We need a small six-axis robot arm that works on a bench beside people, without a fence. The buyers are shops that measure turned parts all day, in two shifts. They run the arm themselves and pay for its repairs, so one of their fitters should be able to swap a dead joint on the spot within an hour, using hand tools. Plan on 2,500 a year.

The arm takes parts 3 to 18 mm in diameter and up to 100 g out of trays, measures their outsides, and bores from 7 mm, to 0.01 mm, and puts them down again without stopping to change tools. Leave a standard place for one more tool. Rated load is 3 kg at the tool face, counting everything bolted there. With that face pointing straight down it must reach 500 mm from the base's axis, up to 150 mm above the bench. It should come back to a point within 0.05 mm, and swing a quarter turn at full stretch in a second. Base, shoulder and wrist should turn at least 300° each way, and the last axis without end. It should feel a 5 N touch at the hand. If the power fails, the hand may sag 50 mm at most, and one person must still be able to push the arm away with 250 N. Keep it under 14 kg with its hand and cable, so one person can lift it. The arm itself is IP54.

It bolts down with four M6 screws on a 110 mm circle, with two 5 mm pins. The tool face is ISO 9409-1-50-4-M6. Our control box supplies 48 V, 300 W at most, and RS-485 over a 6 m cable, and cuts the power on a stop. We're a machining and assembly shop: we can keep up six large form tools for metal pieces at most, and we assemble by hand on simple fixtures.

---

## What 3 kg at full stretch asks of each joint

The worst lever from the shoulder to the tool face is 582 mm, and from the elbow 339 mm. The payload alone gives 3 × 9.81 × 0.582 = 17 Nm at the shoulder. The arm's own weight roughly doubles that; the totals below are estimates.

| Joint | Weight and load | Motor, lasting | Gear, repeated peak | Brake slips at |
|---|---|---|---|---|
| Shoulder | 35 Nm | 42 Nm | 56 Nm | 61 Nm |
| Elbow | 17 Nm | 21 Nm | 28 Nm | 30 Nm |
| Wrist 1 | 5 Nm | 7 Nm | 12 Nm | 15 Nm |

The base carries no weight torque. To swing about 2.5 kg m² through a quarter turn in a second, at no more than the 110°/s that its brake allows, it needs 2.5 × 10.5 rad/s² = 26 Nm. The elbow's gear bears a mean of only 11, so the base takes the shoulder's joint. Wrists 2 and 3 see less than wrist 1 and share its size. Three sizes cover six axes.

## Links that pass beside the column

A shoulder fork over the column is symmetrical, but its link stops where it meets the column, far short of 300° each way. I put the upper arm 119.85 mm to the side, so that it turns past the column. On a flat bench, the bench then stops it about 28° below level. The elbow then steps back 92.85 mm, which leaves the forearm 27 mm from the base's axis. Stepping outward would put it at 213 mm and load the bearings with a far larger tilt.

For a tool face pointing down at 500 mm out and 150 mm up, wrist 1 must stand 407 mm from the shoulder. Links of 243.55 and 213.2 mm give 457 mm. The elbow turns 160° each way; just beyond that, wrist 1's housing meets the shoulder's.

## A joint without play, hollow for its wires

| Drive | At the brief's limits | Result |
|---|---|---|
| Planetary gear, 3 arcmin of play | 582 mm × 0.00087 = 0.5 mm at the hand | misses 0.05 mm |
| Motor without a gear | 35 Nm is 58 times the large motor's 0.6 Nm | too heavy |
| Strain wave gear, 101:1 | 0.6 × 101 × 0.7 = 42 Nm, no tooth play | chosen |

At 180°/s the large motor turns at 3,030 rpm; at 360°/s the small one turns at 6,060.

The gear is bought with a crossed roller bearing inside, which carries the tilt; its moment rating goes into the order. Ten M3 screws on a 62 mm circle hold the large output flange to it: 10 × 2 kN × 0.15 × 31 mm = 93 Nm by friction, above the brake's 61. The upper tube, 66 over 55 mm, sees 35 Nm / 14,600 mm³ = 2.4 MPa, so stiffness and room for wires set its size.

The motor shaft runs in two bearings. The rear one is fixed in the housing by a retaining ring. The front one slides in the output flange against a wave washer, which takes up the housing's growth when warm.

## Stopping without breaking the gear

A pin that locks the rotor outright is small, but nothing then limits the shock in the gear. So the pin catches a four-toothed star that slips between two bronze washers. In the shoulder's joint four disc springs press them: 196 N × 0.12 × 2 faces × 13 mm = 0.6 Nm, or 61 Nm at the joint. That is well under the 147 Nm which the gear takes in a sudden stop. A spring lifts the pin when power goes; a solenoid holds it down otherwise. With the lid off, a finger on the plunger frees the brake.

The base holds no weight. At 61 Nm a sideways push close to the column would take 61 / 0.24 = 254 N, so there two disc springs on a 0.8 mm shim ring let the brake slip at 30 Nm. It then stops later, and the controller caps the base at 110°/s: ½ × 2.5 × 1.92² / 30 = 0.15 rad, or 90 mm at the hand, where 180°/s would take 0.41 rad.

An arm that moves down sinks on while its brakes slip. From 180°/s the shoulder would slip ½ × 2.5 × 3.14² / (61 − 35) = 0.47 rad or 0.27 m, before gear friction, and the 36 mm of sag from rest leave only 14. So the controller adds up how fast shoulder, elbow and wrist 1 each lower the hand, and caps the sum at 0.2 m/s, at the cost of cycle time. That cap is still to be written: the model that follows gives the shoulder its full 180°/s. From there the slip is ½ × 2.5 × 0.34² / 26 = 0.006 rad, or 3 mm. Each millimetre that the hand sinks before the pin is up costs 61 / 26 = 2.3 mm in the end, so the pin has about 14 ms to rise.

## Wires through joints that turn twice round

A hose outside would catch on trays and wind round the arm. The wires run through a slow tube on each joint's axis, 8 mm in bore in the large joints and 6 mm in the rest, and twist there. The last axis has a slip ring. A board in each joint drives its motor, so only two supply poles and a data pair run on. 300 W / 48 V = 6.3 A sets the box's fuse; smaller fuses protect the thinner wires further out.

## Feeling 5 N, and two grippers on one wrist

Motor current could report contact, but losing 30% of 0.6 × 101 = 61 Nm in the gear hides about 31 N at the hand. A four-spoked flexure with strain gauges therefore sits behind the tool face.

Two parallel grippers side by side would both dip into the tray. I mount them on a body with three standard faces, each tilted 60° from the wrist's axis. When one points straight down, the others stand 97° away from it, just above level. One gripper has hooked fingers, the other gauge pins, and the third face is spare. The wrist's endless axis changes tools by turning.

## What each piece is made of

Six housings an arm make 15,000 a year, which justifies dies. Four housing shapes and the elbow bend need five.

| Pieces | Material | Process, and what it asks |
|---|---|---|
| Housings, elbow bend | A380 | die-cast; draft, 2.5–3 mm walls, seats bored afterwards |
| Foot, link tubes | 6061-T6 | turned, drilled in jigs; foot also milled |
| Output flanges, tool plate, flexure | 7075-T6 | turned, drilled; flexure also milled |
| Sensor housing, adapter, mount, fingers, pin holders | 6061-T6 | turned or milled |
| Motor shafts | 42CrMo4 | turned, seats ground |
| Rotor hubs, clutch nuts | 11SMnPb30 | turned, threaded |
| Wire tubes | stainless 304 | turned from tube |
| Brake stars, friction washers, carrier plates | spring steel, bronze, 5052 | blanked flat |
| Brake pins | 23MnB4 | cold-headed, hardened |
| Lids; wire guards and guides | PC-ABS; acetal | injection moulded |
| Seam rings, lid gaskets | NBR, foam | moulded, die-cut |
| Foot cover; slide rings; brake springs; boards | 5052; PTFE; stainless 304; FR4 | laser-cut; cut from sheet; coiled; placed and reflowed |

Gears, frameless motors, bearings, seals, encoders, solenoids, slip ring and grippers are bought.

## Built joint by joint, and repaired the same way

Each joint is finished on the bench: stator, rear bearing, shaft and rotor, then gear, front bearing and flange, then brake, encoders and board. The slip torque is set there, and the wires get their plugs. The arm grows from the foot. At each seam a spigot enters a collar, a pin lets it go in one way only, and eight or ten radial screws hold it under a rubber ring. To swap a joint, the fitter opens the lids, unplugs the wires and cuts their ties, rolls the rings aside and undoes the seams. At the base, the cable's plug must also come off its wires, since it doesn't pass the wire tube. At the last wrist, the tool and the force sensor come off first. A joint set for the base wouldn't hold the shoulder's 35 Nm. So both large joints are marked with their place, and their boards store the slip torque; the controller starts only with 30 Nm at the base and 61 at the shoulder.

## Check against the brief

| Target | Verdict |
|---|---|
| 3 kg at full stretch | motors: met at the face, 35, 17 and 5 Nm against 42, 21 and 7; with the load's centre 50 mm beyond it: not shown, wrist 1 would need about 5 + 3 × 9.81 × 0.05 = 6.5 Nm of its 7, so its load must be worked out from weighed parts; elbow gear: missed for constant work, see below |
| 500 mm reach, face down | met, 549 mm at 150 mm above the bench |
| Quarter turn in 1 s | motor: met, 1.57 / 1.92 + 1.92 / 16.8 = 0.93 s at 42 Nm and the base's 110°/s; under the touch speed of step 2 below: to be tested |
| 300° each way; endless last axis | base and last axis: met, 360° and endless; wrists 1 and 2: their joints turn 360°, but in which poses the grippers clear the forearm is to be worked out; shoulder: missed, its joint turns 360° but the upper arm meets the bench |
| Parts 3–18 mm, bores from 7 mm | met: grips to 20 mm, gauges 2.2–22 mm outside, bores from 6.2 mm |
| 100 g parts | met: 2 × 0.15 × 10 N = 3 N against 1 N of weight and 0.1 × 16.8 × 0.58 = 1 N from the swing |
| Return within 0.05 mm | to be tested |
| Measure to 0.01 mm | to be tested; each pin bends 0.004 mm at 10 N and its blade adds to that, so they are set on a master at the same force |
| Feel 5 N | to be tested |
| Sag under 50 mm | from rest: to be tested, about 36 mm from tooth gaps and slip; moving down at the cap of 0.2 m/s: to be tested, 36 + 3 = 39 mm, and under 50 if the pin is up within 14 ms |
| Push away with 250 N | at full stretch: to be tested, (61 + 35) / 0.58 = 166 N plus gear friction; sideways close to the base: to be tested, 30 / 0.24 = 125 N plus gear friction; upward close to the base: missed, 61 / 0.24 = 254 N plus the weight, where the elbow doesn't give first |
| Under 14 kg | to be weighed: by estimate 12.3 kg and about 0.7 kg for the 6 m cable, and the elbow's larger gear of step 3 adds to that |
| IP54 | to be tested, once the foot's cover has a gasket, which it lacks |
| 300 W at most | missed if base and shoulder both work at 42 Nm and full speed: 42 × (1.92 + 3.14) / 0.7 = 304 W before any other joint; the controller must limit the joints' total |
| Two shifts a day | not shown: the life of gears and bearings is to be worked out for the buyer's cycle, and that of twisting wires, slip ring and brakes tested |
| Foot, tool face, one more tool | met: four 6.6 mm holes and two for 5 mm pins on a 110 mm circle; ISO 9409-1-50-4-M6 at the flange and on the mount's spare face |
| Joint swap in an hour | to be tested |
| Six large form tools | met, five |
| Work beside people | missed: the gauge pins point sideways without a guard while the fingers work; two processors in each joint can stop it, but no safety rating is worked out |

Weak spots, of which I accept only the third:
- The elbow's gear bears a mean of 11 Nm while turning, against 17 at full stretch and load. It may work there for only part of a cycle. A larger gear would make the elbow heavier, and the shoulder carries that.
- The brake slips to spare the gear, so it stops a fast arm late, and the shoulder's still resists an upward push close to the base.
- Mount and grippers use 1.1 kg of the 3 kg.
- The lead from the tool socket to the mount, and the sensor's O-ring, both bridge the force sensor and will disturb small readings. If that hides a 5 N touch, the lead needs a longer loop and the seal a softer section.
- The motor's encoder ring is bonded over the clutch nut, so resetting a worn brake costs a new ring. It must become removable, like the output's.

Next steps, none of them yet in the model that follows; all of them hold up its release:
1. Work out how the arm gives way to an upward push close to the base. The shoulder's brake can't simply slip much earlier, since it has to hold 35 Nm.
2. Work out the stops' safety rating, and the speed at which the hand may touch people; its gauge pins point sideways while the fingers work, and need a guard then, since a 2 mm pin can hurt an eye at any speed. A quarter turn in a second takes 101°/s at 42 Nm, or 1.76 rad/s × 0.58 m = 1 m/s at the hand; if less is allowed, the quarter turn is missed.
3. Give the elbow a larger gear, with a mean of at least 17 Nm, and work out the shoulder's load again.
4. Ask the buyer whether 118° each way from upright will do at the shoulder; 300° needs a taller column and an elbow that steps outward.

design.py (build123d, millimetres) builds the pieces and their assembly, and ends with product, the parts list, where each made piece names the folder of its shop programs. Part 1 of 3:

FILE: design.py
import math
from functools import cache

from build123d import *


SHOULDER_HEIGHT, SHOULDER_OFFSET, UPPER_ARM = 151.85, 119.85, 243.55
ELBOW_OFFSET, FOREARM = 92.85, 213.2
WRIST_1_OFFSET, WRIST_2_OFFSET, TOOL_OFFSET = 104.05, 85.35, 92.1
ANGLES = {"base": -52, "shoulder": -123, "elbow": -69, "wrist 1": -126, "wrist 2": 50, "wrist 3": -29}

# ---- Sizes common to all joints. A joint's origin is where its axis (z, toward the lid) crosses its side port's (x).
PITCH = {2: 0.4, 2.5: 0.45, 3: 0.5, 4: 0.7, 5: 0.8, 6: 1.0}
HEADS = {"ISO4762": {2: (3.8, 2, 1.5), 2.5: (4.5, 2.5, 2), 3: (5.5, 3, 2.5), 5: (8.5, 5, 4), 6: (10, 6, 5)},
         "ISO7380": {3: (5.7, 1.65, 2), 6: (10.5, 3.3, 4)},
         "ISO14581": {2: (3.8, 1.2, 1.5), 2.5: (4.7, 1.5, 2), 3: (5.5, 1.65, 2.4), 4: (8.4, 2.7, 3.3)}}  # across, high, key
BEARINGS = {"688": (8, 16, 10.6), "6800": (10, 19, 12.9), "6802": (15, 24, 17.9), "6803": (17, 26, 19.9)}  # bore, outside, inner ring
BEARING_WIDTH, RACEWAY = 5, (2, 0.45)  # the raceway's width and depth
SHAFT_BEARING = "2RS/C3"  # on the motor shaft: sealed against the gear's grease, and with clearance for two pressed rings
RETAINER, RETAINER_WALL, RETAINER_GROOVE, RETAINER_LAND = 0.6, 1.9, (0.7, 0.4), 0.8  # retaining ring before the rear bearing; its groove's width and depth
KEY_PIN, KEY_DEPTH, KEY_SLOT = (2.5, 6), 3.4, (2.6, 3.5)  # a pin in each spigot and a slot in each collar clock the seams
LEAD = 0.3  # lead-in chamfer of seats and spigots
PLAY, TIGHT, BEARING_FIT, BOND = 0.04, 0.03, 0.006, 0.06  # on the shaft's diameter: slip, press, k5 and glued fits
SEAT_FIT, SLIDE_FIT = 0.01, 0.01  # a fixed bearing's seat in aluminium is M7; the wire tube slides in its bearing, g6
FLOAT_FIT = 0.015  # the front bearing's outer ring slides in the output flange, G6
WAVE_WASHER, WAVE_WIDTH, WAVE_ROOM, WAVE_FREE, WAVES = 0.25, 2.1, 1, 2, 3  # it loads both bearings of the motor shaft with about 25 N
DRAFT = 1.2
SLIDE_GAP, SLIDE_RING, FLAT_RING = 0.7, 0.5, 1.5
SEAL_WIDTH, PILOT_LENGTH, BULKHEAD, SLEEVE_WALL, BOSS_WIDTH = 4, 4, 5, 2.5, 6
WINDOW, WINDOW_RIM, PORT_RIB, PORT_RIBS = (34, 19), 2, 2, (55, 90, 125)  # wire passage and ribs in the side port
POST_ANGLES, BRAKE_ANGLE, LEADS_ANGLE, READER_ANGLE = (60, 180, 300), 210, 142, 180
LID_WALL, LID_BEAD, LID_POCKET, LID_GAP = 2, 2, 7, 0.4
GASKET, GASKET_ROOM, GASKET_WIDTH = 2, 1.4, 3.05  # foam in a rebate of the lid
# Heights above the stator's rear end (the deck)
STAR_Z, STAR, STAR_ROOM, MOTOR_RING_Z, HUB_END = 2.4, 1, 1, 6.5, 8.4
WINDOW_Z, GUARD_TOP = 2.5, 6  # the window's middle, and the end of the wire guard's trough, which keeps the wires from the star
GUARD_WALL, GUARD_FLANGE, GUARD_LINING, GUARD_DEPTH, GUARD_PLAY, GUARD_SCREWS = 1.2, 1.5, 3, 8, 0.3, 25
MOTOR_RING_TRAVEL, RING_TRAVEL = 0.3, 0.5  # each way: both encoder rings are set to their read heads, and stop on no shoulder
BOARD_Z, BOARD, READER, READ_GAP, SPACER, CARRIER, TUBE_END = 11, 1.6, 1, 0.4, 8, 4, 26
ENCODER_D, ENCODER_BORE, READER_R = 29, 15, 11.24  # tracks of 32 and 31 pole pairs lie 1.8 outside and inside the read head's middle
POST_STUD, POST_THREAD, TIE_R, NOTCH_R = 8, (3, 7.3), 17, 10
DRIVER_ROOM = 8.8  # round each post, for a 5 mm nut driver that is 7.8 across
CARRIER_Z = BOARD_Z + BOARD + SPACER
STEADY_Z = CARRIER_Z + CARRIER - BEARING_WIDTH
SET_SCREW, SET_SCREW_Z, TUBE_FLAT = (2, 3), 17, (3, 0.25)  # the screw faces the side port's window; its flat's length and depth
EAR, EAR_R, EAR_ANGLES = 2, 15, ((POST_ANGLES[1] + BRAKE_ANGLE) / 2, POST_ANGLES[2])  # of wire guide and slip ring
GUIDE_D, GUIDE, GUIDE_BORE, GUIDE_RECESS = 18, 4.5, 5.2, (14, 1.9)
OUTPUT_RING_Z = BOARD_Z + BOARD + READER + READ_GAP
STAR_SEAT, NUT_PITCH, HUB_FLATS, RING_SEAT, STAR_ROOT = 20, 0.75, 18.4, 19, 15.5  # M20 x 0.75, with two flats for the friction washers
FRICTION_D, FRICTION, FRICTION_PLAY, NUT_D, NUT, NUT_HOLE, NUT_CIRCLE = 32.5, 0.6, 0.15, 31, 2.5, 2.2, 25.5  # the nut's holes take a face pin spanner
NUT_Z = STAR_Z + STAR + FRICTION
PIN_D, PIN_LENGTH, PIN_HEAD, PIN_HEAD_HEIGHT, PIN_Z, PIN_STROKE, PIN_BOSS = 4, 13, 6.6, 2, -0.5, 2.5, 7.4
SPRING_D, SPRING_WIRE, SPRING_LENGTH = 3.6, 0.25, 7
PIN_ROOM = 0.5  # under the released pin's head, so that the plunger always reaches its seat in the solenoid
PIN_BOSS_Z, PIN_POCKET = PIN_Z - PIN_ROOM, PIN_LENGTH + SPRING_LENGTH - PIN_ROOM
SOLENOID_D, SOLENOID_Z, SOLENOID_STUD, RELEASE_BUTTON = 10, 6.5, 7.5, 1
# The star slips between two keyed bronze washers. Each disc spring, pressed from DISC_FREE to DISC_CONE, gives 49 N, and so 0.15 Nm
# on two faces of radius 13 at a friction of 0.12; the nut can raise that to 81 N, which is enough at 0.075. It is set on a torque stand
# to 61, 30 or 15 Nm at the joint: 1.7 times what weight and payload ask or more, and under the gears' 147, 54 and 25 Nm for a sudden stop
DISC_D, DISC_BORE, DISC, DISC_FREE, DISC_CONE = 31.7, 20.4, 0.4, 0.7, 0.55
# The base holds no weight. Two disc springs on a shim ring let it slip at 30 Nm, so that it can be pushed aside, and its speed is capped to suit
BASE_DISCS, BASE_SPEED, SHIM_D = 2, 110, 28
RATIO, EFFICIENCY = 101, 0.7  # of the strain wave gears


class JointSize:
    """One of the three sizes of joint, with the heights and radii that follow from its main sizes."""

    def __init__(self, **sizes):
        vars(self).update(sizes)
        self.r = self.d / 2
        self.collar = self.ring - SLIDE_GAP
        self.collar_wall = self.r - FLAT_RING - self.spigot / 2
        self.screw_z, self.key_z = self.collar / 2 - 0.2, self.collar - 2
        self.front = -self.nose - self.ring
        self.gear_face = -self.nose + SEAL_WIDTH + 1
        self.gear_back = self.gear_face + self.gear_length
        self.bearing_z = self.gear_back + RETAINER_LAND + RETAINER_GROOVE[0]
        self.floor = self.gear_back + BULKHEAD
        self.stator_z = self.floor + 2.5
        self.deck = self.stator_z + self.stator_length
        self.sleeve_top = self.deck - 4
        self.pin_r = (self.stator_d + PIN_BOSS) / 2 + 0.6
        self.star_r = self.pin_r - PIN_HEAD / 2 + 1.5
        self.leads_r = self.r - self.wall - 3.8
        self.window_x = self.r - 0.3
        self.lid_seat = self.deck + CARRIER_Z + CARRIER + self.post
        self.journal, self.bearing_d, _ = BEARINGS[self.bearing]
        self.tube_seat, self.tube_bearing_d, _ = BEARINGS[self.tube_bearing]
        self.bearing_seat, self.carrier_seat = self.bearing_d - SEAT_FIT, self.tube_bearing_d - SEAT_FIT
        self.tube_d, self.tube_bore = self.tube_seat + 2, self.tube_seat - 2
        self.cam_seat, self.hub_seat = self.journal + 1, self.journal - 0.5
        self.disc_z = STAR_Z - FRICTION - DISC_CONE - self.discs * DISC
        self.rotor_z = (self.stator_z + 1.5, self.deck - 1.5)
        self.rated = math.floor(self.motor_nm * RATIO * EFFICIENCY)
        self.rim_plane = Plane(Pos(0, 0, self.rim) * Rot(0, -self.slant, 0))


LARGE = JointSize(
    name="Large", d=90, wall=3, nose=59, ring=10, port=SHOULDER_OFFSET - 69, rim=35.5, slant=19, top=56, crotch=5, lid_edge=10.5,
    spigot=80, seam_screws=10, seam_screw=(4, 10),
    gear=20, gear_d=85, gear_length=30, gear_circle=78.5, gear_screws=12, gear_screw=(3, 25), pitch_d=51,
    spline_d=70, spline_circle=62, pilot=54, seal_land=75, bearing="6803", tube_bearing="6800",
    stator_d=60, stator_length=24, rotor_d=36, rotor_bore=29, post_r=37.5, post=17, socket_r=29, tongue_r=31,
    motor_nm=0.6, amps=5.5, grams=(290, 360, 90, 280, 58), discs=4, peak=56, speed=180, motor_plug="JST VH", leads=(65, 28))
MEDIUM = JointSize(
    name="Medium", d=75, wall=2.5, nose=46, ring=7.5, port=44, rim=32, slant=18, top=52, crotch=5, lid_edge=9,
    spigot=65, seam_screws=10, seam_screw=(3, 8),
    gear=14, gear_d=70, gear_length=25, gear_circle=63.5, gear_screws=12, gear_screw=(3, 20), pitch_d=36,
    spline_d=52, spline_circle=44, pilot=38, seal_land=62, bearing="6802", tube_bearing="688",
    stator_d=50, stator_length=16.5, rotor_d=32, rotor_bore=26, post_r=31, post=13, socket_r=25, tongue_r=24,
    motor_nm=0.3, amps=2.8, grams=(205, 165, 38, 115, 28), discs=2, peak=28, speed=180, motor_plug="JST VH", leads=(55, 28))
SMALL = JointSize(
    name="Small", d=63, wall=2.5, nose=43, ring=6.5, port=WRIST_2_OFFSET - 49.5, rim=30, slant=12, top=45, crotch=4, lid_edge=8,
    spigot=54, seam_screws=8, seam_screw=(2.5, 8),
    gear=11, gear_d=58, gear_length=21, gear_circle=52.5, gear_screws=6, gear_screw=(2.5, 16), pitch_d=28,
    spline_d=44, spline_circle=37, pilot=30, seal_land=50, bearing="6802", tube_bearing="688",
    stator_d=38, stator_length=15.5, rotor_d=23.4, rotor_bore=18, post_r=25.5, post=8, socket_r=20.5, tongue_r=20,
    motor_nm=0.1, amps=1.7, grams=(130, 95, 18, 58, 16), discs=1, peak=12, speed=360, motor_plug="JST XH", leads=(50, 26))
LONG_PORT = WRIST_1_OFFSET + SMALL.front  # the second wrist stands further out
# What the 48 V bus carries through each axis: all the motors and brakes beyond it and the tool, at their ratings, up to the supply's fuse
BUS_AMPS = {"base": 6.3, "shoulder": 6.3, "elbow": 5.6, "wrist 1": 3.9, "wrist 2": 2.2, "wrist 3": 0.4}

# ---- Foot and links
FOOT_D, FOOT_RIM, FOOT_CIRCLE, FOOT_HOLE, FOOT_POCKET, FOOT_PIN = 128, 18, 110, 6.6, 6.5, 5
FOOT_HEIGHT, FOOT_SINK = SHOULDER_HEIGHT + LARGE.front, (11, 6.4)  # counterbore for an M6 cap screw, DIN 974
FOOT_BORE, FOOT_THROAT, COVER_D, COVER_Z, COVER, COVER_CIRCLE = 80, 70, 98, 4, 1.5, 89
GLAND_Y, GLAND_Z, GLAND_FACE, STUD_AT = 56, 30, 25, (18, -14)
UPPER_TUBE_D, FOREARM_TUBE_D, UPPER_TUBE_BORE, FOREARM_TUBE_BORE = 66, 54, 55, 44
BEND_RADIUS, BEND_PORT, BEND_WALL = ELBOW_OFFSET + MEDIUM.front, 42, 3

# ---- Tool flange; the origin is the middle of the ISO 9409-1-50-4-M6 face, z points out
FACE_CIRCLE, FACE_RECESS, FACE_DEPTH, FACE_PIN, FACE_SINK, PLATE, SOCKET_ANGLE = 50, 31.5, 6.2, 6, 7.2, 8.5, 270
SENSOR_BACK = -TOOL_OFFSET - SMALL.front
FLEXURE_D, FLEXURE_Z, FLEXURE, FLEXURE_HUB, FLEXURE_PILOT, HUB_CIRCLE, HUB_THREAD = 58, -21, 6, 26, 10, 19, (3, 5.8)
SPOKE, SPOKE_END, BLADE, BLADE_LENGTH, BLADE_SLOT, RELIEF, RELIEF_WIDTH = 3.5, 23, 0.9, 17, 2.5, 1, 20
CLOCK_PIN, HUB_PIN_AT, RIM_PIN_AT, MOUNT_PIN_AT = (3, 8), (9.5, 30), (25.7, 33), (44, 188)  # dowels, half in each piece; radius and angle
SENSOR_ROOM, SENSOR_THROAT, TOOL_BOARD_Z, TOOL_BOARD_D, TOOL_BOARD_CIRCLE, SOCKET_Z = 44, 32, -36.5, 43, 37, -28.5
LUG, LUG_GAP, LUG_GAP_R = 5, 8, 17.7  # the board lies on three lugs only
TOOL_BOARD_SCREWS, TOOL_BOARD_SOCKETS = (45, 135, 270), {"J1": 335, "J2": 90, "J3": 205}

# ---- Tool mount and grippers
ADAPTER_D, ADAPTER_NECK, ADAPTER_FLOOR, ADAPTER, ADAPTER_POCKET, ADAPTER_BOSS, ADAPTER_WELL = 100, 4, 11, 18, 88, 7, 24
ADAPTER_SLOT = (7, FACE_PIN + 0.02)  # radial, for the tool face's dowel: the pilot centres, and the dowel only clocks
MOUNT_D, MOUNT_BAND, MOUNT_WAIST, MOUNT_TIP, MOUNT_CIRCLE = 98, 34, (46, 60), (33, 92), 84
MOUNT_BORE, MOUNT_SLOT, MOUNT_SEAT, MOUNT_PLUG, MOUNT_SOCKET_Z, FEED_ANGLE = 70, 20, 36, 16, 26, 325
FACE_ANGLES, FACE_TILT, FACE_R, FACE_Z, MOUNT_RECESS, MOUNT_PIN_DEPTH = (0, 120, 240), 60, 34, 60, 8, 5
MOUNT_NOTCH, MOUNT_NOTCH_ANGLE = (8, 4, 3), 25  # wide, high, deep
MOUNT_EDGE, MOUNT_BEVEL = FACE_R - (MOUNT_TIP[1] - FACE_Z) / math.tan(math.radians(FACE_TILT)), 1.2  # where each face meets the tip
GRIPPER_BASE, GRIPPER_LENGTH, GRIPPER_WIDTH, GRIPPER_BULGE, GRIPPER_TOP = 3, 76, 24.5, 29, 47
GRIPPER_CAP, BODY_BULGE, CAP_BULGE, CAP_SCREW_INSET = 15, (12, 16), (18.5, 25), 2.6  # bulges: half their length at crest and root
GRIPPER_LAMP, GRIPPER_LAMP_AT = (5, 2), (21, 19)  # the status lamp's window, on the flank toward the arm
JAW_LENGTH, JAW_WIDTH, JAW, JAW_Y, JAW_PITCH, JAW_STROKE, JAW_TAIL = 22, 7, 4, 4, 7, 10, (6, 5, 1.5)
FINGER_PAD, FINGER_ROOT, FINGER_WALL, FINGER_HEIGHT, FINGER_TIP, FINGER_NECK, FINGER_EYE = 2.5, 11.5, 3, 21, 4, 15.5, 1.5
FINGER_ROUND, FINGER_SINK = 1.5, 4.4  # the sink is ISO 15065, for M2
HOLDER_BACK, HOLDER_HEIGHT, HOLDER_TIP, GAUGE_PIN, GAUGE_PIN_SEAT = 16.5, 34, 4, (2, 14), 8

UP, DOWN = (Align.CENTER, Align.CENTER, Align.MIN), (Align.CENTER, Align.CENTER, Align.MAX)


# ---- Sketches, cutters and patterns that many pieces share
def polar(r, angle, *z):
    return (r * math.cos(math.radians(angle)), r * math.sin(math.radians(angle)), *z)


def lean(depth, angle=DRAFT):
    return depth * math.tan(math.radians(angle))


def outline(corners, plane=Plane.XY):
    """A polygon of (u, v) corners; a third number rounds its corner."""
    face = Face(Wire.make_polygon([c[:2] for c in corners]))
    for radius in {c[2] for c in corners if len(c) > 2}:
        spots = [Vector(c[:2]) for c in corners if c[2:] == (radius,)]
        face = face.fillet_2d(radius, [v for v in face.vertices() if any((Vector(v) - p).length < 1e-6 for p in spots)])
    return plane.from_local_coords(face if face.normal_at().Z > 0 else -face)


def half(corners):
    """The half section of a round piece, from (radius, z) corners."""
    return outline(corners, Plane.XZ)


def ring(bore, outside, z0, z1):
    return half([(bore / 2, z0), (outside / 2, z0), (outside / 2, z1), (bore / 2, z1)])


def steps(z, *lands, inside=False):
    """A turned profile from z upward through (diameter, end) lands, with a lead-in on every standing edge."""
    way, points = (-1 if inside else 1), []
    for k, (d, end) in enumerate(lands):
        low, high = (not 0 <= n < len(lands) or way * (d - lands[n][0]) > 2.5 * LEAD for n in (k - 1, k + 1))
        points += [(d / 2 - way * LEAD, z), (d / 2, z + LEAD)] if low else [(d / 2, z)]
        points += [(d / 2, end - LEAD), (d / 2 - way * LEAD, end)] if high else [(d / 2, end)]
        z = end
    return points


def turned(outside, inside):
    return half(outside + inside[::-1])


def tap_drill(d, depth):
    """Diameter and full depth of the hole under a blind thread."""
    return d - PITCH[d], depth + 2 * PITCH[d]


@cache
def tapped(d, depth):
    """A blind tapped hole that goes down from the origin."""
    core, deep = tap_drill(d, depth)
    corners = [(0, 0.5), (d / 2, 0.5), (d / 2, -depth), (core / 2, -depth), (core / 2, -deep), (0, -deep - 0.3 * core)]
    return Solid.revolve(half(corners), 360, Axis.Z)


def drilled(d, depth):
    return Solid.make_cylinder(d / 2, depth, Plane.XY.offset(-depth))


def around(r, angles, z=0):
    return [Rot(0, 0, a) * Pos(r, 0, z) for a in angles]


def spaced(count, first=0):
    return [first + k * 360 / count for k in range(count)]


def radial(r, angles, z):
    """Places on a round face, with z pointing outward."""
    return [spot * Rot(0, 90, 0) for spot in around(r, angles, z)]


def seam_spots(s, r, z):
    return radial(r, spaced(s.seam_screws, 180 / s.seam_screws), z)


def spigot_thread(s):
    """Size and depth of the radial threads in a spigot."""
    d, length = s.seam_screw
    return d, round(length - s.collar_wall + 1.7 * PITCH[d], 1)


def head_rim(d):
    """Height of the plain rim above the cone of an ISO 14581 head."""
    across, high, _ = HEADS["ISO14581"][d]
    return high - (across - d) / 2


def head_seat(d):
    """For an ISO 14581 screw, sunk flush: hole, counterbore for the head's rim, and the depth at which the 90 degree cone starts."""
    return d + 0.2, HEADS["ISO14581"][d][0] + 0.1, head_rim(d) - 0.05


@cache
def countersunk(d):
    hole, sink, rim = head_seat(d)
    corners = [(0, 0.5), (sink / 2, 0.5), (sink / 2, -rim), (hole / 2, -rim - (sink - hole) / 2), (hole / 2, -6), (0, -6)]
    return Solid.revolve(half(corners), 360, Axis.Z)


def key_spot(s, z, angle=0):
    return radial(s.spigot / 2, [angle], z)[0]


def port_seam(x):
    return Pos(x, 0, 0) * Rot(0, 90, 0)


@cache
def collar(s):
    """The collar that takes a spigot, standing on its shoulder."""
    with BuildPart() as part:
        revolve(half([(s.spigot / 2, 0), (s.r - FLAT_RING, 0), (s.r - FLAT_RING, s.collar),
                      (s.spigot / 2 + LEAD, s.collar), (s.spigot / 2, s.collar - LEAD)]), Axis.Z)
        with Locations(seam_spots(s, s.r - FLAT_RING, s.screw_z)):
            add(countersunk(s.seam_screw[0]), mode=Mode.SUBTRACT)
        with Locations((s.spigot / 2, 0, s.collar)):
            Box(3 * s.collar_wall, *KEY_SLOT, align=DOWN, mode=Mode.SUBTRACT)
    return part.part


# ---- Housings
def tee(s, port):
    """Barrel and side port of one diameter. Their blend is tight in the crotch and widens toward the flanks."""
    r, flank, arc = s.r, s.r / 2, (1, math.sqrt(0.5), 1)
    slope = (r + s.crotch - flank) / r

    def shell(origin, start, axis, length):
        return Solid.make_cylinder(r, length, Plane(origin, start, axis), 180).faces().filter_by(GeomType.CYLINDER)[0]

    def beyond(face, origin, normal):
        return max(face.split(Plane(origin, z_dir=normal), Keep.ALL), key=lambda part: part.center().dot(Vector(normal)))

    faces = [shell((0, 0, -s.nose), (0, 1, 0), (0, 0, 1), s.nose + s.top)]
    for way in (1, -1):
        barrel = shell((0, 0, -s.nose), (0, -1, 0), (0, 0, 1), s.nose + s.top)
        faces.append(beyond(barrel, (0, 0, way * flank), (-slope, 0, way)))
        faces.append(beyond(shell((0, 0, 0), (0, way, 0), (1, 0, 0), port), (flank, 0, 0), (1, 0, -way * slope)))
        edges = [Edge.make_line((0, way * r, -flank), (0, way * r, flank))]
        for up in (1, -1):
            rows = [[(h + f, way * y, up * h), (h, way * y, up * h), (h, way * y, up * (h + f))]
                    for y, h, f in ((0, r, s.crotch), (r, r, s.crotch), (r, 0, flank))]
            faces.append(Face.make_bezier_surface(rows, [[a * b for b in arc] for a in arc]))
            edges.append(Edge.make_bezier(*rows[-1], weights=list(arc)))
        faces.append(Face(Wire(edges)))
    ends = (Plane((0, 0, -s.nose), (0, 1, 0)), Plane((0, 0, s.top), (0, 1, 0)), Plane.YZ.offset(port))
    return Solid(Shell(faces + [Face(Wire.make_circle(r, end)) for end in ends]))


def rear_bowl(s, end):
    """The drafted room behind the bulkhead."""
    r = s.r - s.wall
    return half([(0, s.floor), (r - lean(s.rim - s.floor), s.floor, 1), (r + lean(end - s.rim), end), (0, end)])


@cache
def rear_room(s, stock=0):
    """What the rear slide forms: the room round the stator's sleeve, the brake's boss, and three board bosses that are cast with stock."""
    sleeve = s.stator_d / 2 + SLEEVE_WALL
    bosses = [(a, s.post_r, s.deck + BOARD_Z + stock, BOSS_WIDTH) for a in POST_ANGLES] + [(BRAKE_ANGLE, s.pin_r, s.deck + PIN_BOSS_Z, PIN_BOSS)]
    with BuildPart() as part:
        revolve(rear_bowl(s, s.top), Axis.Z)
        revolve(half([(0, s.floor), (sleeve + lean(s.sleeve_top - s.floor), s.floor), (sleeve, s.sleeve_top), (0, s.sleeve_top)]),
                Axis.Z, mode=Mode.SUBTRACT)
        for angle, r, top, across in bosses:
            for inner, level, width in ((r, top, across), (sleeve - 1, s.sleeve_top - 1, BOSS_WIDTH - 1.5)):
                with BuildSketch(Plane(Rot(0, 0, angle) * Pos(0, 0, level))):
                    SlotCenterPoint((s.r, 0), (inner, 0), width)
                extrude(amount=s.floor - 1 - level, taper=-DRAFT, mode=Mode.SUBTRACT)
    return part.part


def window_spot(s):
    """The middle of the wire guard's seat; x points to the gear and z out of the side port."""
    return Pos(0, 0, s.deck + WINDOW_Z) * port_seam(s.window_x)


def guard_screws(z=0):
    return around(GUARD_SCREWS / 2, (90, 270), z)


@cache
def port_room(s, port):
    """What the side slide forms: a ribbed pocket, and the window for the wires with a flat rim for their guard."""
    mouth, seat = s.spigot / 2 - 0.8, Plane(window_spot(s))
    with BuildPart() as part:
        with Locations(port_seam(0)):
            Cone(mouth - lean(port), mouth, port, align=UP)
        Cylinder(s.window_x - 0.1, 2 * s.d, rotation=(0, 0, 180), mode=Mode.SUBTRACT)
        for angle in PORT_RIBS:
            with BuildSketch(Plane(port_seam(s.r - 3))):
                Rectangle(s.d, PORT_RIB, rotation=angle)
            extrude(amount=-s.r, taper=-DRAFT, mode=Mode.SUBTRACT)
        for length, width, angle in ((*(size + 2 * WINDOW_RIM for size in WINDOW), 0), (GUARD_SCREWS + BOSS_WIDTH, BOSS_WIDTH, 90)):
            with BuildSketch(seat):
                SlotOverall(length, width, rotation=angle)
            extrude(amount=-GUARD_DEPTH, taper=-4 * DRAFT, mode=Mode.SUBTRACT)
        with BuildSketch(seat):
            SlotOverall(*WINDOW)
        extrude(amount=-s.wall - 3, taper=2 * DRAFT)
        revolve(rear_bowl(s, s.top), Axis.Z, mode=Mode.SUBTRACT)
    return part.part


def star_way(s):
    """Diameter and heights of the cut that takes the board bosses' flanks back from the brake star."""
    return 2 * (s.star_r + STAR_ROOM), s.deck + STAR_Z - STAR_ROOM, s.deck + STAR_Z + STAR + STAR_ROOM


def housing_bores(s):
    """Seats of seal, gear, shaft bearing and stator."""
    shoulder = s.bearing_z + BEARING_WIDTH
    return steps(-s.nose, (s.gear_d, s.gear_back), (s.bearing_seat, shoulder), inside=True)[:-2] + [
        (s.bearing_seat / 2, shoulder), (s.bearing_d / 2 - 1.5, shoulder),
        (s.bearing_d / 2 - 1.5, s.stator_z), (s.stator_d / 2, s.stator_z),
        (s.stator_d / 2, s.sleeve_top - LEAD), (s.stator_d / 2 + LEAD, s.sleeve_top)]


def retainer_d(s):
    return s.bearing_d + 2 * RETAINER_GROOVE[1]


def gear_spots(s, z):
    return around(s.gear_circle / 2, spaced(s.gear_screws, 15), z)


@cache
def make_housing(s, port):
    with BuildPart() as part:
        add(tee(s, port))
        split(bisect_by=s.rim_plane, keep=Keep.BOTTOM)
        add(rear_room(s), mode=Mode.SUBTRACT)
        add(port_room(s, port), mode=Mode.SUBTRACT)
        revolve(half([(0, -s.nose), *housing_bores(s), (0, s.sleeve_top)]), Axis.Z, mode=Mode.SUBTRACT)
        revolve(ring(s.journal, retainer_d(s), s.bearing_z - RETAINER_GROOVE[0], s.bearing_z), Axis.Z, mode=Mode.SUBTRACT)
        with Locations(port_seam(port)):
            add(collar(s))
        with Locations(gear_spots(s, s.floor + 1.5)):
            add(drilled(s.gear_screw[0], BULKHEAD + 1.5), mode=Mode.SUBTRACT)
        revolve(ring(s.journal, *star_way(s)), Axis.Z, mode=Mode.SUBTRACT)
        with Locations(around(s.post_r, POST_ANGLES, s.deck + BOARD_Z)):
            Cylinder(DRIVER_ROOM / 2, s.top, align=UP, rotation=(0, 0, 180), mode=Mode.SUBTRACT)
            add(tapped(*POST_THREAD), mode=Mode.SUBTRACT)
        with Locations([window_spot(s) * spot for spot in guard_screws()]):  # M2
            add(drilled(2, GUARD_DEPTH), mode=Mode.SUBTRACT)
        with Locations(polar(s.pin_r, BRAKE_ANGLE, s.deck + PIN_BOSS_Z)):
            add(drilled(PIN_D, PIN_POCKET), mode=Mode.SUBTRACT)
    return part.part


# ---- Lids and seam rings
def slanted(r, z, slope):
    """The ellipse in which a plane through height z cuts a cylinder."""
    return Wire([Edge.make_ellipse(r * math.hypot(1, slope), r, Plane((0, 0, z), (1, 0, slope), (-slope, 0, 1)))])


def lid_dome(s, wall=0):
    """Sections that tip from the slanted rim to the flat crown; with a wall, the room inside."""
    rows = ((0, 0), (0.15, 0.018), (0.3, 0.038), (0.45, 0.063), (0.6, 0.098), (0.78, 0.18), (0.9, 0.34), (0.97, 0.62), (1, 1))  # share of the height, and of the edge's width
    foot = s.rim + LID_GAP + (-0.5 if wall else LID_BEAD)
    slope = math.tan(math.radians(s.slant))
    return Solid.make_loft([slanted(s.r - wall - inset * (s.lid_edge - wall), foot + rise * (s.top - wall - foot), slope * (1 - rise))
                            for rise, inset in rows])


@cache
def lid_body(s):
    """The lid's outside: dome, bead and three screw pockets."""
    slope, foot = math.tan(math.radians(s.slant)), s.rim + LID_GAP
    with BuildPart() as part:
        add(lid_dome(s))
        add(Solid.make_loft([slanted(s.r + 0.9, foot, slope), slanted(s.r + 0.82, foot + LID_BEAD, slope)], ruled=True))
        for spot in around(s.post_r, POST_ANGLES, s.lid_seat + LID_WALL):
            with BuildSketch(Plane(spot)):
                SlotCenterPoint((LID_POCKET, 0), (0, 0), LID_POCKET)
            extrude(amount=LID_POCKET, taper=-5, mode=Mode.SUBTRACT)
    return part.part


@cache
def lid_room(s):
    slope, seat = math.tan(math.radians(s.slant)), s.rim + GASKET_ROOM / math.cos(math.radians(s.slant))
    with BuildPart() as part:
        add(lid_dome(s, LID_WALL))
        add(Solid.make_loft([slanted(s.r, s.rim, slope), slanted(s.r - 0.05, seat, slope)], ruled=True))
        for spot in around(s.post_r, POST_ANGLES, s.lid_seat):
            with BuildSketch(Plane(spot)):
                SlotCenterPoint((LID_POCKET, 0), (0, 0), LID_POCKET + 3)
            extrude(amount=LID_POCKET, taper=-5, mode=Mode.SUBTRACT)
        with Locations(around(s.post_r, POST_ANGLES, s.lid_seat)):
            Cone(1.75, 1.7, LID_WALL, align=UP)
    return part.part


@cache
def make_lid(s):
    with BuildPart() as part:
        add(lid_body(s))
        add(lid_room(s), mode=Mode.SUBTRACT)
    return part.part


def gasket_axes(s, inset):
    return (s.r - 0.05) / math.cos(math.radians(s.slant)) - lean(GASKET / 2, s.slant) - inset, s.r - 0.05 - inset


@cache
def make_lid_gasket(s):
    with BuildPart() as part:
        with BuildSketch():
            Ellipse(*gasket_axes(s, 0))
            Ellipse(*gasket_axes(s, GASKET_WIDTH), mode=Mode.SUBTRACT)
        extrude(amount=GASKET)
    return part.part


@cache
def make_flat_ring(s):
    """Moulded smaller than its collar, which it grips."""
    bore = s.r - FLAT_RING - 0.3
    with BuildPart() as part:
        revolve(half([(bore, 0), (s.r + 0.1, 0, 0.5), (s.r + 0.1, s.collar, 0.5), (bore, s.collar)]), Axis.Z)
    return part.part


def slide_ring_sizes(s):
    return s.spigot + 0.3, s.d - 0.4


@cache
def make_slide_ring(s):
    with BuildPart() as part:
        revolve(ring(*slide_ring_sizes(s), 0, SLIDE_RING), Axis.Z)
    return part.part


# ---- Inside a joint
def flange_profiles(s):
    """Spigot, seal land and pilot outside; grommet's recess, tube seat and the front bearing's sliding seat inside."""
    end = s.gear_face + PILOT_LENGTH
    outside = steps(s.front, (s.spigot - PLAY, -s.nose - 0.1), (s.seal_land, s.gear_face), (s.pilot - PLAY, end))
    inside = steps(s.front, (s.bearing_d, s.front + 2), (s.tube_seat, tube_shoulder(s)), (s.bearing_d + FLOAT_FIT, end), inside=True)
    return outside, inside


def tube_shoulder(s):
    """The floor of the bearing's seat, on which the wave washer lies: only the rear bearing locates the motor shaft."""
    return s.gear_face + PILOT_LENGTH - BEARING_WIDTH - WAVE_ROOM


FLANGE_GRIP = 6


@cache
def make_output_flange(s):
    with BuildPart() as part:
        revolve(turned(*flange_profiles(s)), Axis.Z)
        with Locations(around(s.spline_circle / 2, spaced(s.seam_screws), s.front)):
            Cylinder(1.7, s.gear_face - s.front, align=UP, mode=Mode.SUBTRACT)
            Cylinder(3, s.gear_face - FLANGE_GRIP - s.front, align=UP, mode=Mode.SUBTRACT)
        with Locations(seam_spots(s, s.spigot / 2, s.front + s.screw_z)):
            add(tapped(*spigot_thread(s)), mode=Mode.SUBTRACT)
        with Locations(key_spot(s, s.front + s.key_z)):
            add(drilled(KEY_PIN[0], KEY_DEPTH), mode=Mode.SUBTRACT)
    return part.part


def wire_tube_profiles(s):
    start, end = s.front + 4, s.deck + TUBE_END
    return (steps(start, (s.tube_seat - PLAY, tube_shoulder(s)), (s.tube_d, s.deck + OUTPUT_RING_Z - RING_TRAVEL), (s.tube_seat - SLIDE_FIT, end)),
            steps(start, (s.tube_bore, end), inside=True))


def flat_r(seat):
    return (seat - SLIDE_FIT) / 2 - TUBE_FLAT[1]


@cache
def make_wire_tube(s):
    """The flat clocks the output encoder's ring; its angle to the flange's key pin is measured once, after bonding, and stored."""
    with BuildPart() as part:
        revolve(turned(*wire_tube_profiles(s)), Axis.Z)
        with Locations(radial(flat_r(s.tube_seat), [0], s.deck + SET_SCREW_Z)):
            Box(TUBE_FLAT[0], s.tube_d, 1, align=UP, mode=Mode.SUBTRACT)
    return part.part


CAM_Z, CAM_WIDTH = 5, 6  # the wave generator, from the gear's face


def motor_shaft_profiles(s):
    front, end = s.gear_face + PILOT_LENGTH, s.deck
    outside = steps(front - BEARING_WIDTH, (s.journal + BEARING_FIT, front), (s.cam_seat + TIGHT, s.gear_face + CAM_Z + CAM_WIDTH),
                    (s.journal + 2.5, s.bearing_z), (s.journal + BEARING_FIT, s.bearing_z + BEARING_WIDTH - 0.3), (s.hub_seat + TIGHT, end))
    return outside, steps(front - BEARING_WIDTH, (s.tube_d + 1, end), inside=True)


@cache
def make_motor_shaft(s):
    with BuildPart() as part:
        revolve(turned(*motor_shaft_profiles(s)), Axis.Z)
    return part.part


def rotor_hub_profiles(s):
    start, end = s.bearing_z + BEARING_WIDTH, s.deck + HUB_END
    outside = steps(start, (s.journal + 2.5, s.stator_z + 1), (s.rotor_bore - BOND, s.rotor_z[1]), (max(s.rotor_bore + 2, 23.5), s.deck + s.disc_z),
                    (STAR_SEAT, s.deck + MOTOR_RING_Z), (RING_SEAT - BOND, end))
    return outside, steps(start, (s.hub_seat, end), inside=True)


def hub_thread(s):
    """From and to which height the nut's thread runs; the star turns on the plain seat below it."""
    return s.deck + MOTOR_RING_Z, s.deck + STAR_Z + STAR


def hub_flats_z(s):
    """The flats end above the shoulder, so that the disc springs stay centred."""
    return s.deck + STAR_Z - 2 * FRICTION


@cache
def make_rotor_hub(s):
    with BuildPart() as part:
        revolve(turned(*rotor_hub_profiles(s)), Axis.Z)
        with Locations(around(HUB_FLATS / 2, (90, 270), hub_flats_z(s))):
            Box(2, STAR_SEAT, HUB_END, align=(Align.MIN, Align.CENTER, Align.MIN), mode=Mode.SUBTRACT)
    return part.part


def friction_bore():
    with BuildSketch() as sketch:
        Circle((STAR_SEAT + FRICTION_PLAY) / 2)
        Rectangle(FRICTION_D, HUB_FLATS + FRICTION_PLAY, mode=Mode.INTERSECT)
    return sketch.face()


@cache
def make_friction_washer():
    """It turns with the hub, so that nothing rubs on the disc springs or on the nut."""
    with BuildPart() as part:
        Cylinder(FRICTION_D / 2, FRICTION, align=UP)
        extrude(friction_bore(), FRICTION, dir=(0, 0, 1), mode=Mode.SUBTRACT)
    return part.part


def nut_holes(z=0):
    return around(NUT_CIRCLE / 2, spaced(4, 45), z)


def nut_profile():
    return [(NUT_D / 2 - LEAD, 0), (NUT_D / 2, LEAD), (NUT_D / 2, NUT)]


@cache
def make_clutch_nut():
    """It sets the slip torque, and then gets a drop of wicking thread locker."""
    with BuildPart() as part:
        revolve(turned(nut_profile(), [(STAR_SEAT / 2, 0), (STAR_SEAT / 2, NUT)]), Axis.Z)
        with Locations(nut_holes()):
            Cylinder(NUT_HOLE / 2, NUT, align=UP, mode=Mode.SUBTRACT)
    return part.part


STAR_BORE = STAR_SEAT + 0.2


def star_corners(s):
    """Four teeth that the brake pin's head catches, on a ring just wide enough for the friction washers: a light star strikes softly."""
    root, corners = STAR_ROOT, []
    for angle in spaced(4, BRAKE_ANGLE + 45):
        for x, y, radius in ((root, -4, 3), (s.star_r, -1.6, 0.8), (s.star_r, 1.6, 0.8), (root, 4, 3), (*polar(root + 1, 45), 8)):
            corners.append((*polar(math.hypot(x, y), angle + math.degrees(math.atan2(y, x))), radius))
    return corners


@cache
def make_brake_star(s):
    with BuildPart() as part:
        extrude(outline(star_corners(s)), STAR)
        Cylinder(STAR_BORE / 2, STAR, align=UP, mode=Mode.SUBTRACT)
    return part.part


def brake_pin_profile():
    shank = PIN_D / 2 - 0.08
    return [(0, -PIN_LENGTH), (shank - LEAD, -PIN_LENGTH), (shank, LEAD - PIN_LENGTH), (shank, 0), (PIN_HEAD / 2, 0),
            (PIN_HEAD / 2, PIN_HEAD_HEIGHT - LEAD), (PIN_HEAD / 2 - LEAD, PIN_HEAD_HEIGHT), (0, PIN_HEAD_HEIGHT)]


@cache
def make_brake_pin():
    with BuildPart() as part:
        revolve(half(brake_pin_profile()), Axis.Z)
    return part.part


@cache
def make_brake_spring():
    with BuildPart() as part:
        revolve(ring(SPRING_D - 2 * SPRING_WIRE, SPRING_D, 0, SPRING_LENGTH), Axis.Z)
    return part.part


def carrier_corners(s):
    """A hub with three arms to the posts; the rear arm is widened to carry the solenoid. A dovetailed tongue toward the side port takes a cable tie."""
    hub, tip, corners = s.tube_bearing_d / 2 + 5, s.post_r + 2.9, []

    def corner(angle, x, y, radius):
        return (*polar(math.hypot(x, y), angle + math.degrees(math.atan2(y, x))), radius)

    arms = ((POST_ANGLES[0],) * 2, (POST_ANGLES[1], BRAKE_ANGLE), (POST_ANGLES[2],) * 2)
    for (first, last), following in zip(arms, (*POST_ANGLES[1:], POST_ANGLES[0] + 360)):
        corners += [corner(first, hub, -3.6, 2), corner(first, tip, -3.6, 2.5)]
        if last != first:
            corners.append((*polar(tip / math.cos(math.radians(last - first) / 2), (first + last) / 2), 26))
        corners += [corner(last, tip, 3.6, 2.5), corner(last, hub, 3.6, 2), (*polar(hub + 1.5, (last + following) / 2), 8)]
    tongue = [(hub - 0.5, 2.1, 2), (s.tongue_r - 4, 2.1, 2), (s.tongue_r, 3.8, 1.2)]
    return corners[:-1] + [(x, side * y, radius) for side in (-1, 1) for x, y, radius in tongue[::-side]]


def carrier_holes(s, z=0):
    """Three for the posts, and two for a cable tie."""
    return around(s.post_r, POST_ANGLES, z) + [around(TIE_R + side, POST_ANGLES, z)[0] for side in (-3, 3)]


def ear_spots(z=0):
    return around(EAR_R, EAR_ANGLES, z)


@cache
def make_carrier_plate(s):
    """It lies with its rolled and tumbled edges up, toward the wires that are tied to it."""
    with BuildPart() as part:
        extrude(outline(carrier_corners(s)), CARRIER)
        Cylinder(s.carrier_seat / 2, CARRIER, align=UP, mode=Mode.SUBTRACT)
        with Locations(carrier_holes(s)):
            Cylinder(1.6, CARRIER, align=UP, mode=Mode.SUBTRACT)
        with Locations(polar(s.pin_r, BRAKE_ANGLE)):
            Cylinder(2.05, CARRIER, align=UP, mode=Mode.SUBTRACT)
        with Locations(ear_spots()):  # M2
            Cylinder(1, CARRIER, align=UP, mode=Mode.SUBTRACT)
    return part.part


@cache
def make_wire_guide():
    """A bell mouth that stands still over the turning wire tube, and keeps the wires off its rim."""
    bore, (recess, depth) = GUIDE_BORE / 2, GUIDE_RECESS
    with BuildPart() as part:
        revolve(half([(recess / 2, 0), (GUIDE_D / 2, 0), (GUIDE_D / 2 - lean(GUIDE), GUIDE, 2), (bore, GUIDE, 2), (bore, depth, 0.5),
                      (recess / 2 - lean(depth), depth, 0.5)]), Axis.Z)
        with BuildSketch():
            with Locations(ear_spots()):
                SlotCenterPoint((-EAR_R / 3, 0), (0, 0), 6)
                Circle(1.2, mode=Mode.SUBTRACT)
            Circle(GUIDE_D / 2 - 1, mode=Mode.SUBTRACT)
        extrude(amount=EAR)
    return part.part


def guard_trough(inset, depth, radius):
    """A drafted tub with a rounded floor, which goes down from the guard's face."""
    with BuildPart() as part:
        with BuildSketch(Plane.XY.offset(GUARD_FLANGE)):
            SlotOverall(*(size - 2 * (inset - lean(GUARD_FLANGE, 2 * DRAFT)) for size in WINDOW))
        extrude(amount=-GUARD_FLANGE - depth, taper=2 * DRAFT)
        fillet(part.edges().group_by(Axis.Z)[0], radius)
    return part.part


def guard_room():
    return guard_trough(GUARD_PLAY + GUARD_WALL, GUARD_DEPTH - GUARD_WALL, 1.5)


def guard_opening():
    """Where the trough is left open toward board and lid."""
    end, far = WINDOW_Z - GUARD_TOP, WINDOW[0]
    section = outline([(-far, -GUARD_LINING), (end - 0.5, -GUARD_LINING, 1), (end, -GUARD_DEPTH - 1), (-far, -GUARD_DEPTH - 1)], Plane.XZ.offset(-far))
    return Solid.extrude(section, (0, -2 * far, 0))


@cache
def make_wire_guard():
    """It lines the side port's window with a bell mouth, so that the wires touch no cast edge, and its trough leads them past the brake star."""
    length, width = WINDOW
    with BuildPart() as part:
        with BuildSketch():
            with Locations((GUARD_WALL / 2, 0)):
                SlotOverall(length + GUARD_WALL, width + 2 * GUARD_WALL)
            SlotCenterToCenter(GUARD_SCREWS, BOSS_WIDTH, rotation=90)
        extrude(amount=GUARD_FLANGE)
        add(guard_trough(GUARD_PLAY, GUARD_DEPTH, 1.5 + GUARD_WALL))
        add(guard_room(), mode=Mode.SUBTRACT)
        fillet(part.faces().sort_by(Axis.Z)[-1].inner_wires()[0].edges(), 1)
        add(guard_opening(), mode=Mode.SUBTRACT)
        with Locations(guard_screws()):
            Cylinder(1.15, GUARD_FLANGE, align=UP, mode=Mode.SUBTRACT)
    return part.part


def board_radius(s):
    return s.r - s.wall - 0.8


def board_cutouts(s):
    """(x, y, radius) of the holes for tube and posts, and of the notches for solenoid, motor leads and bus plug."""
    return [(0, 0, s.tube_d / 2 + 0.8), *((*polar(s.post_r, a), 1.6) for a in POST_ANGLES), (*polar(s.pin_r + 1.5, BRAKE_ANGLE), 7),
            (*polar(s.leads_r + 1.5, LEADS_ANGLE), 4.5), (s.tongue_r + NOTCH_R + 0.2, 0, NOTCH_R)]


def board_sockets(s):
    """Angle of each connector on the drive board: side port, wire tube, motor, brake."""
    return {"J1": 332, "J2": 270, "J3": 100, "J4": 238}


@cache
def make_drive_board(s):
    with BuildPart() as part:
        with BuildSketch():
            Circle(board_radius(s))
            for x, y, radius in board_cutouts(s):
                with Locations((x, y)):
                    Circle(radius, mode=Mode.SUBTRACT)
        extrude(amount=BOARD)
    return part.part


# ---- Bought parts of a joint. Gears, motors, seals and encoders are sold to order, with the sizes that the housings leave
@cache
def make_round(*corners):
    """A bought part that is a plain body of revolution."""
    with BuildPart() as part:
        revolve(half(corners), Axis.Z)
    return part.part


def make_sleeve(bore, outside, z0, z1):
    return make_round((bore / 2, z0), (outside / 2, z0), (outside / 2, z1), (bore / 2, z1))


def make_bearing_rings(size):
    """Inner and outer ring of a deep groove bearing."""
    bore, outside, shoulder = BEARINGS[size]
    (width, depth), middle = RACEWAY, BEARING_WIDTH / 2

    def race(d, r):
        return make_round((d / 2, 0), (r, 0), (r, middle - width / 2), (r - depth, middle - width / 4), (r - depth, middle + width / 4),
                          (r, middle + width / 2), (r, BEARING_WIDTH), (d / 2, BEARING_WIDTH))

    return race(bore, shoulder / 2), race(outside, shoulder / 2 + 0.03)


def gear_flange_z(s):
    return s.gear_back - s.gear_screw[1] + 5


@cache
def make_flexspline(s):
    """The hat-shaped flexspline with the crossed roller bearing's outer ring and rollers."""
    cup, race, back, mid = s.pitch_d / 2, s.spline_d / 2 + 0.3, s.gear_back, (gear_flange_z(s) + s.gear_back) / 2 - 1
    with BuildPart() as part:
        revolve(half([(cup, s.gear_face + CAM_Z), (cup + 0.4, s.gear_face + CAM_Z), (cup + 0.4, back - 1), (race, back - 1),
                      (race, mid + 2.8), (race - 2.8, mid), (race, mid - 2.8), (race, gear_flange_z(s)),
                      ((s.gear_d - PLAY) / 2, gear_flange_z(s)), ((s.gear_d - PLAY) / 2, back - 0.5), (s.gear_d / 2 - 0.5, back),
                      (race, back), (race, back - 0.6), (cup, back - 0.6)]), Axis.Z)
        with Locations(gear_spots(s, back)):
            add(drilled(s.gear_screw[0] + 0.4, s.gear_length), mode=Mode.SUBTRACT)
    return part.part


@cache
def make_circular_spline(s):
    """The circular spline with the crossed roller bearing's inner ring."""
    r, face, mid = s.spline_d / 2, s.gear_face, (gear_flange_z(s) + s.gear_back) / 2 - 1
    with BuildPart() as part:
        revolve(half([(s.pilot / 2 + 0.5, face), (r, face), (r, mid - 2.55), (r - 2.55, mid), (r, mid + 2.55), (r, s.gear_back - 2),
                      (s.pitch_d / 2 + 0.45, s.gear_back - 2), (s.pitch_d / 2 + 0.45, face + PILOT_LENGTH + 0.5),
                      (s.pilot / 2, face + PILOT_LENGTH + 0.5), (s.pilot / 2, face + 0.5)]), Axis.Z)
        with Locations(around(s.spline_circle / 2, spaced(s.seam_screws), face)):
            Cylinder(1.5, 8, align=UP, mode=Mode.SUBTRACT)
    return part.part


@cache
def make_stator(s):
    """Potted winding, with the tab from which its three leads rise."""
    with BuildPart() as part:
        revolve(turned(steps(s.stator_z, (s.stator_d - BOND, s.deck)), steps(s.stator_z, (s.rotor_d + 1, s.deck), inside=True)), Axis.Z)
        with Locations(around(s.stator_d / 2 - 1, [LEADS_ANGLE], s.deck - 3.5)):
            Box(s.leads_r + 2.5 - s.stator_d / 2, 7, 3, align=(Align.MIN, Align.CENTER, Align.MIN))
    return part.part


def make_disc_spring():
    """It is drawn with its free cone, and so into the washer that it presses."""
    inner, outer = DISC_BORE / 2, DISC_D / 2
    return make_round((inner, 0), (outer, DISC_FREE), (outer, DISC_FREE + DISC), (inner, DISC))


@cache
def make_wave_washer(d):
    """Its crests are drawn 0.2 into the bearing's outer ring, which they press."""
    rise = (WAVE_ROOM + 0.2 - WAVE_WASHER) / 2
    rims = [Edge.make_spline([Vector(polar(r, a, rise * (1 - math.cos(math.radians(WAVES * a))))) for a in spaced(12 * WAVES)], periodic=True)
            for r in (d / 2 - 0.2, d / 2 - 0.2 - WAVE_WIDTH)]
    with BuildPart() as part:
        add(Solid.extrude(Face.make_surface_from_curves(*rims), (0, 0, WAVE_WASHER)))
    return part.part


@cache
def make_output_ring(seat):
    """The output encoder's ring. It slides down the tube onto a feeler gauge on its read head, and is locked there by its set screw."""
    eye, z, top = seat / 2 + 0.01, OUTPUT_RING_Z, STEADY_Z - RING_TRAVEL
    with BuildPart() as part:
        revolve(half([(eye, z), (ENCODER_D / 2, z), (ENCODER_D / 2, z + 1.4), (eye + SET_SCREW[1], z + 1.4), (eye + SET_SCREW[1], top), (eye, top)]), Axis.Z)
        with Locations(set_screw_spot(seat) * Pos(0, 0, 1)):
            add(drilled(SET_SCREW[0], SET_SCREW[1] + 2), mode=Mode.SUBTRACT)
    return part.part


def make_motor_ring():
    """The motor encoder's ring. While its glue sets, a bridge gauge on the three faced bosses holds it at its height on the hub."""
    low, cap, face = MOTOR_RING_Z + MOTOR_RING_TRAVEL, HUB_END + MOTOR_RING_TRAVEL, BOARD_Z - READER - READ_GAP
    return make_round((RING_SEAT / 2, low), (RING_SEAT / 2 + 1.5, low), (RING_SEAT / 2 + 1.5, face - 1.4), (ENCODER_D / 2, face - 1.4),
                      (ENCODER_D / 2, face), (ENCODER_BORE / 2, face), (ENCODER_BORE / 2, cap), (RING_SEAT / 2, cap))


def make_set_screw():
    r, length = SET_SCREW[0] / 2, SET_SCREW[1]
    return make_round((0, -length), (r - 0.25, -length), (r, 0.25 - length), (r, 0), (0.5, 0), (0.5, -1.2), (0, -1.2))


def set_screw_spot(seat):
    return radial(flat_r(seat) + SET_SCREW[1], [0], SET_SCREW_Z)[0]


@cache
def make_slip_ring_stator():
    with BuildPart() as part:
        revolve(half([(9.1, 0), (12, 0), (12, 6), (0, 6), (0, 4.5), (9.1, 4.5)]), Axis.Z)
        for spot in ear_spots():
            with BuildSketch(Plane(spot)):
                SlotCenterPoint((-1.5, 0), (0, 0), 5)
                Circle(1.2, mode=Mode.SUBTRACT)
            extrude(amount=EAR)
    return part.part


@cache
def make_retaining_ring(d):
    with BuildPart() as part:
        revolve(ring(d - 2 * RETAINER_WALL, d, -RETAINER, 0), Axis.Z, 340)
    return part.part

def make_solenoid():
    """Tubular, with a hollow M4 stud for the plunger's tail; the plunger's collar stops at the end of its chamber."""
    r, low, top = SOLENOID_D / 2, SOLENOID_Z, CARRIER_Z + SOLENOID_STUD
    return make_round((1.03, low), (r, low), (r, CARRIER_Z), (2, CARRIER_Z), (2, top), (1.03, top),
                      (1.03, low + 8 + PIN_STROKE), (2.03, low + 8 + PIN_STROKE), (2.03, low + 2), (1.03, low + 2))


def make_plunger():
    """With the lid off, a finger on its tail frees the brake without power."""
    tip, low, tail = PIN_Z + PIN_HEAD_HEIGHT, SOLENOID_Z, CARRIER_Z + SOLENOID_STUD + RELEASE_BUTTON
    return make_round((0, tip), (1, tip), (1, low + 2), (2, low + 2), (2, low + 8), (1, low + 8), (1, tail, 0.5), (0, tail))


def make_dowel(d, length):
    r, edge = d / 2, d / 10
    return make_round((0, 0), (r - edge, 0), (r, edge), (r, length - edge), (r - edge, length), (0, length))


@cache
def make_post(length):
    """Hexagon spacer, M3 male and female."""
    with BuildPart() as part:
        with BuildSketch():
            RegularPolygon(2.5, 6, major_radius=False, rotation=30)
        extrude(amount=length)
        add(drilled(3, POST_STUD))
        with Locations((0, 0, length)):
            add(drilled(3, 6), mode=Mode.SUBTRACT)
    return part.part


@cache
def make_screw(standard, d, length):
    """All screws come coated with thread locker."""
    across, high, key = HEADS[standard][d]
    r = across / 2
    head = {"ISO4762": [(d / 2, 0), (r, 0), (r, 0.9 * high), (0.9 * r, high)], "ISO14581": [(d / 2, -high), (r, r - d / 2 - high), (r, 0)],
            "ISO7380": [(d / 2, 0), (r, 0), (r, 0.15 * high), (0.85 * r, 0.55 * high), (0.48 * r, high)]}[standard]
    top = head[-1][1]
    with BuildPart() as part:
        revolve(half([(0, -length), (0.38 * d, -length), (d / 2, 0.12 * d - length), *head, (0, top)]), Axis.Z)
        with BuildSketch(Plane.XY.offset(top)):
            RegularPolygon(key / 2, 6, major_radius=False)
        extrude(amount=-0.55 * high, mode=Mode.SUBTRACT)
    return part.part


# ---- Foot
FOOT_BOLTS = spaced(4, 45)
GLAND_SPOT = radial(GLAND_Y, [90], GLAND_Z)[0]


def foot_profiles():
    outside = [(FOOT_D / 2 - 0.5, 0), (FOOT_D / 2, 0.5), (FOOT_D / 2, FOOT_RIM), (LARGE.r, FOOT_HEIGHT)]
    inside = [(COVER_D / 2 + 0.5, 0), (COVER_D / 2 + 0.5, COVER_Z), (FOOT_BORE / 2, COVER_Z), (FOOT_BORE / 2, FOOT_HEIGHT / 2),
              (FOOT_THROAT / 2, FOOT_HEIGHT - 15), (FOOT_THROAT / 2, FOOT_HEIGHT)]
    return outside, inside


def foot_pocket(spot):
    apex = -FOOT_POCKET * math.sqrt(2)
    return outline([(apex, 0, FOOT_POCKET), (apex + 28, -28), (apex + 28, 28)], Plane(spot))


def make_foot():
    with BuildPart() as part:
        revolve(turned(*foot_profiles()), Axis.Z)
        with Locations((0, 0, FOOT_HEIGHT)):
            add(collar(LARGE))
        for spot in around(FOOT_CIRCLE / 2, FOOT_BOLTS, FOOT_RIM):
            extrude(foot_pocket(spot), FOOT_HEIGHT, mode=Mode.SUBTRACT)
            with Locations(spot):
                add(drilled(FOOT_HOLE, FOOT_RIM), mode=Mode.SUBTRACT)
                add(drilled(*FOOT_SINK), mode=Mode.SUBTRACT)
        with Locations(around(FOOT_CIRCLE / 2, (0, 180))):  # for two locating pins in the table
            Cylinder(FOOT_PIN / 2, 8, align=UP, mode=Mode.SUBTRACT)
        with Locations([spot * Rot(180, 0, 0) for spot in around(COVER_CIRCLE / 2, spaced(3, 30), COVER_Z)]):
            add(tapped(3, 6), mode=Mode.SUBTRACT)
        with Locations(GLAND_SPOT):  # M16 x 1.5
            Cylinder(GLAND_FACE / 2, 10, align=UP, mode=Mode.SUBTRACT)
            add(drilled(16, 20), mode=Mode.SUBTRACT)
    return part.part


def cover_holes():
    return [(*polar(COVER_CIRCLE / 2, a), 3.4) for a in spaced(3, 30)] + [(*STUD_AT, 4)]


def make_foot_cover():
    with BuildPart() as part:
        with BuildSketch():
            Circle(COVER_D / 2)
            for x, y, d in cover_holes():
                with Locations((x, y)):
                    Circle(d / 2, mode=Mode.SUBTRACT)
        extrude(amount=COVER)
    return part.part


@cache
def make_hexagon_part(flats, z0, z1, bore, *corners):
    """A bought nut, gland or socket: a hexagon, and a round body if it has one."""
    with BuildPart() as part:
        with BuildSketch(Plane.XY.offset(z0)):
            RegularPolygon(flats / 2, 6, major_radius=False)
            Circle(bore / 2, mode=Mode.SUBTRACT)
        extrude(amount=z1 - z0)
        if corners:
            revolve(half(corners), Axis.Z)
    return part.part


# ---- Tubes and elbow bend
def tube_profiles(low, high, start, end, key_angle, d, bore):
    """A tube that flares to the joints at its ends, with a spigot for each; start and end are their collars' shoulders."""
    def flare(s, z, way):
        rise = s.r - d / 2
        corners = [((s.spigot - PLAY) / 2 - LEAD, 0.2), ((s.spigot - PLAY) / 2, 0.2 + LEAD), ((s.spigot - PLAY) / 2, s.collar), (s.r, s.collar),
                   (s.r, s.collar + 2), (d / 2 + 1.5, s.collar + rise + 0.5), (d / 2 + 0.4, s.collar + rise + 2.3), (d / 2, s.collar + rise + 4.5)]
        return [(r, z + way * h) for r, h in corners][::way]

    return flare(low, start, 1) + flare(high, end, -1), steps(start + 0.2, (bore, end - 0.2), inside=True)


UPPER_TUBE = (LARGE, MEDIUM, LARGE.port, UPPER_ARM - MEDIUM.port, 0, UPPER_TUBE_D, UPPER_TUBE_BORE)
FOREARM_TUBE = (MEDIUM, SMALL, BEND_PORT, FOREARM - SMALL.port, 180, FOREARM_TUBE_D, FOREARM_TUBE_BORE)


def tube_holes(low, high, start, end, key_angle, d, bore):
    """Place, size and depth of each radial thread: blind at the large end, through at the small one."""
    return ([(spot, *spigot_thread(low)) for spot in seam_spots(low, low.spigot / 2, start + low.screw_z)]
            + [(spot, high.seam_screw[0], (high.spigot - bore) / 2 + 1.5) for spot in seam_spots(high, high.spigot / 2, end - high.screw_z)])


def tube_keys(low, high, start, end, key_angle, d, bore):
    return [key_spot(low, start + low.key_z), key_spot(high, end - high.key_z, key_angle)]


def make_tube(*sizes):
    with BuildPart() as part:
        revolve(turned(*tube_profiles(*sizes)), Axis.Z)
        for spot, d, depth in tube_holes(*sizes):
            with Locations(spot):
                add(tapped(d, depth), mode=Mode.SUBTRACT)
        with Locations(tube_keys(*sizes)):
            add(drilled(KEY_PIN[0], KEY_DEPTH), mode=Mode.SUBTRACT)
    return part.part


BEND_SEAMS = (Pos(0, 0, BEND_RADIUS), port_seam(BEND_PORT))


def bend_body(r):
    with BuildPart() as part:
        with BuildSketch(Plane.XY.offset(BEND_RADIUS)):
            Circle(r)
        revolve(axis=Axis((BEND_RADIUS, 0, BEND_RADIUS), (0, -1, 0)), revolution_arc=90)
        extrude(part.faces().filter_by(GeomType.PLANE).sort_by(Axis.X)[-1], BEND_PORT - BEND_RADIUS)
    return part.part
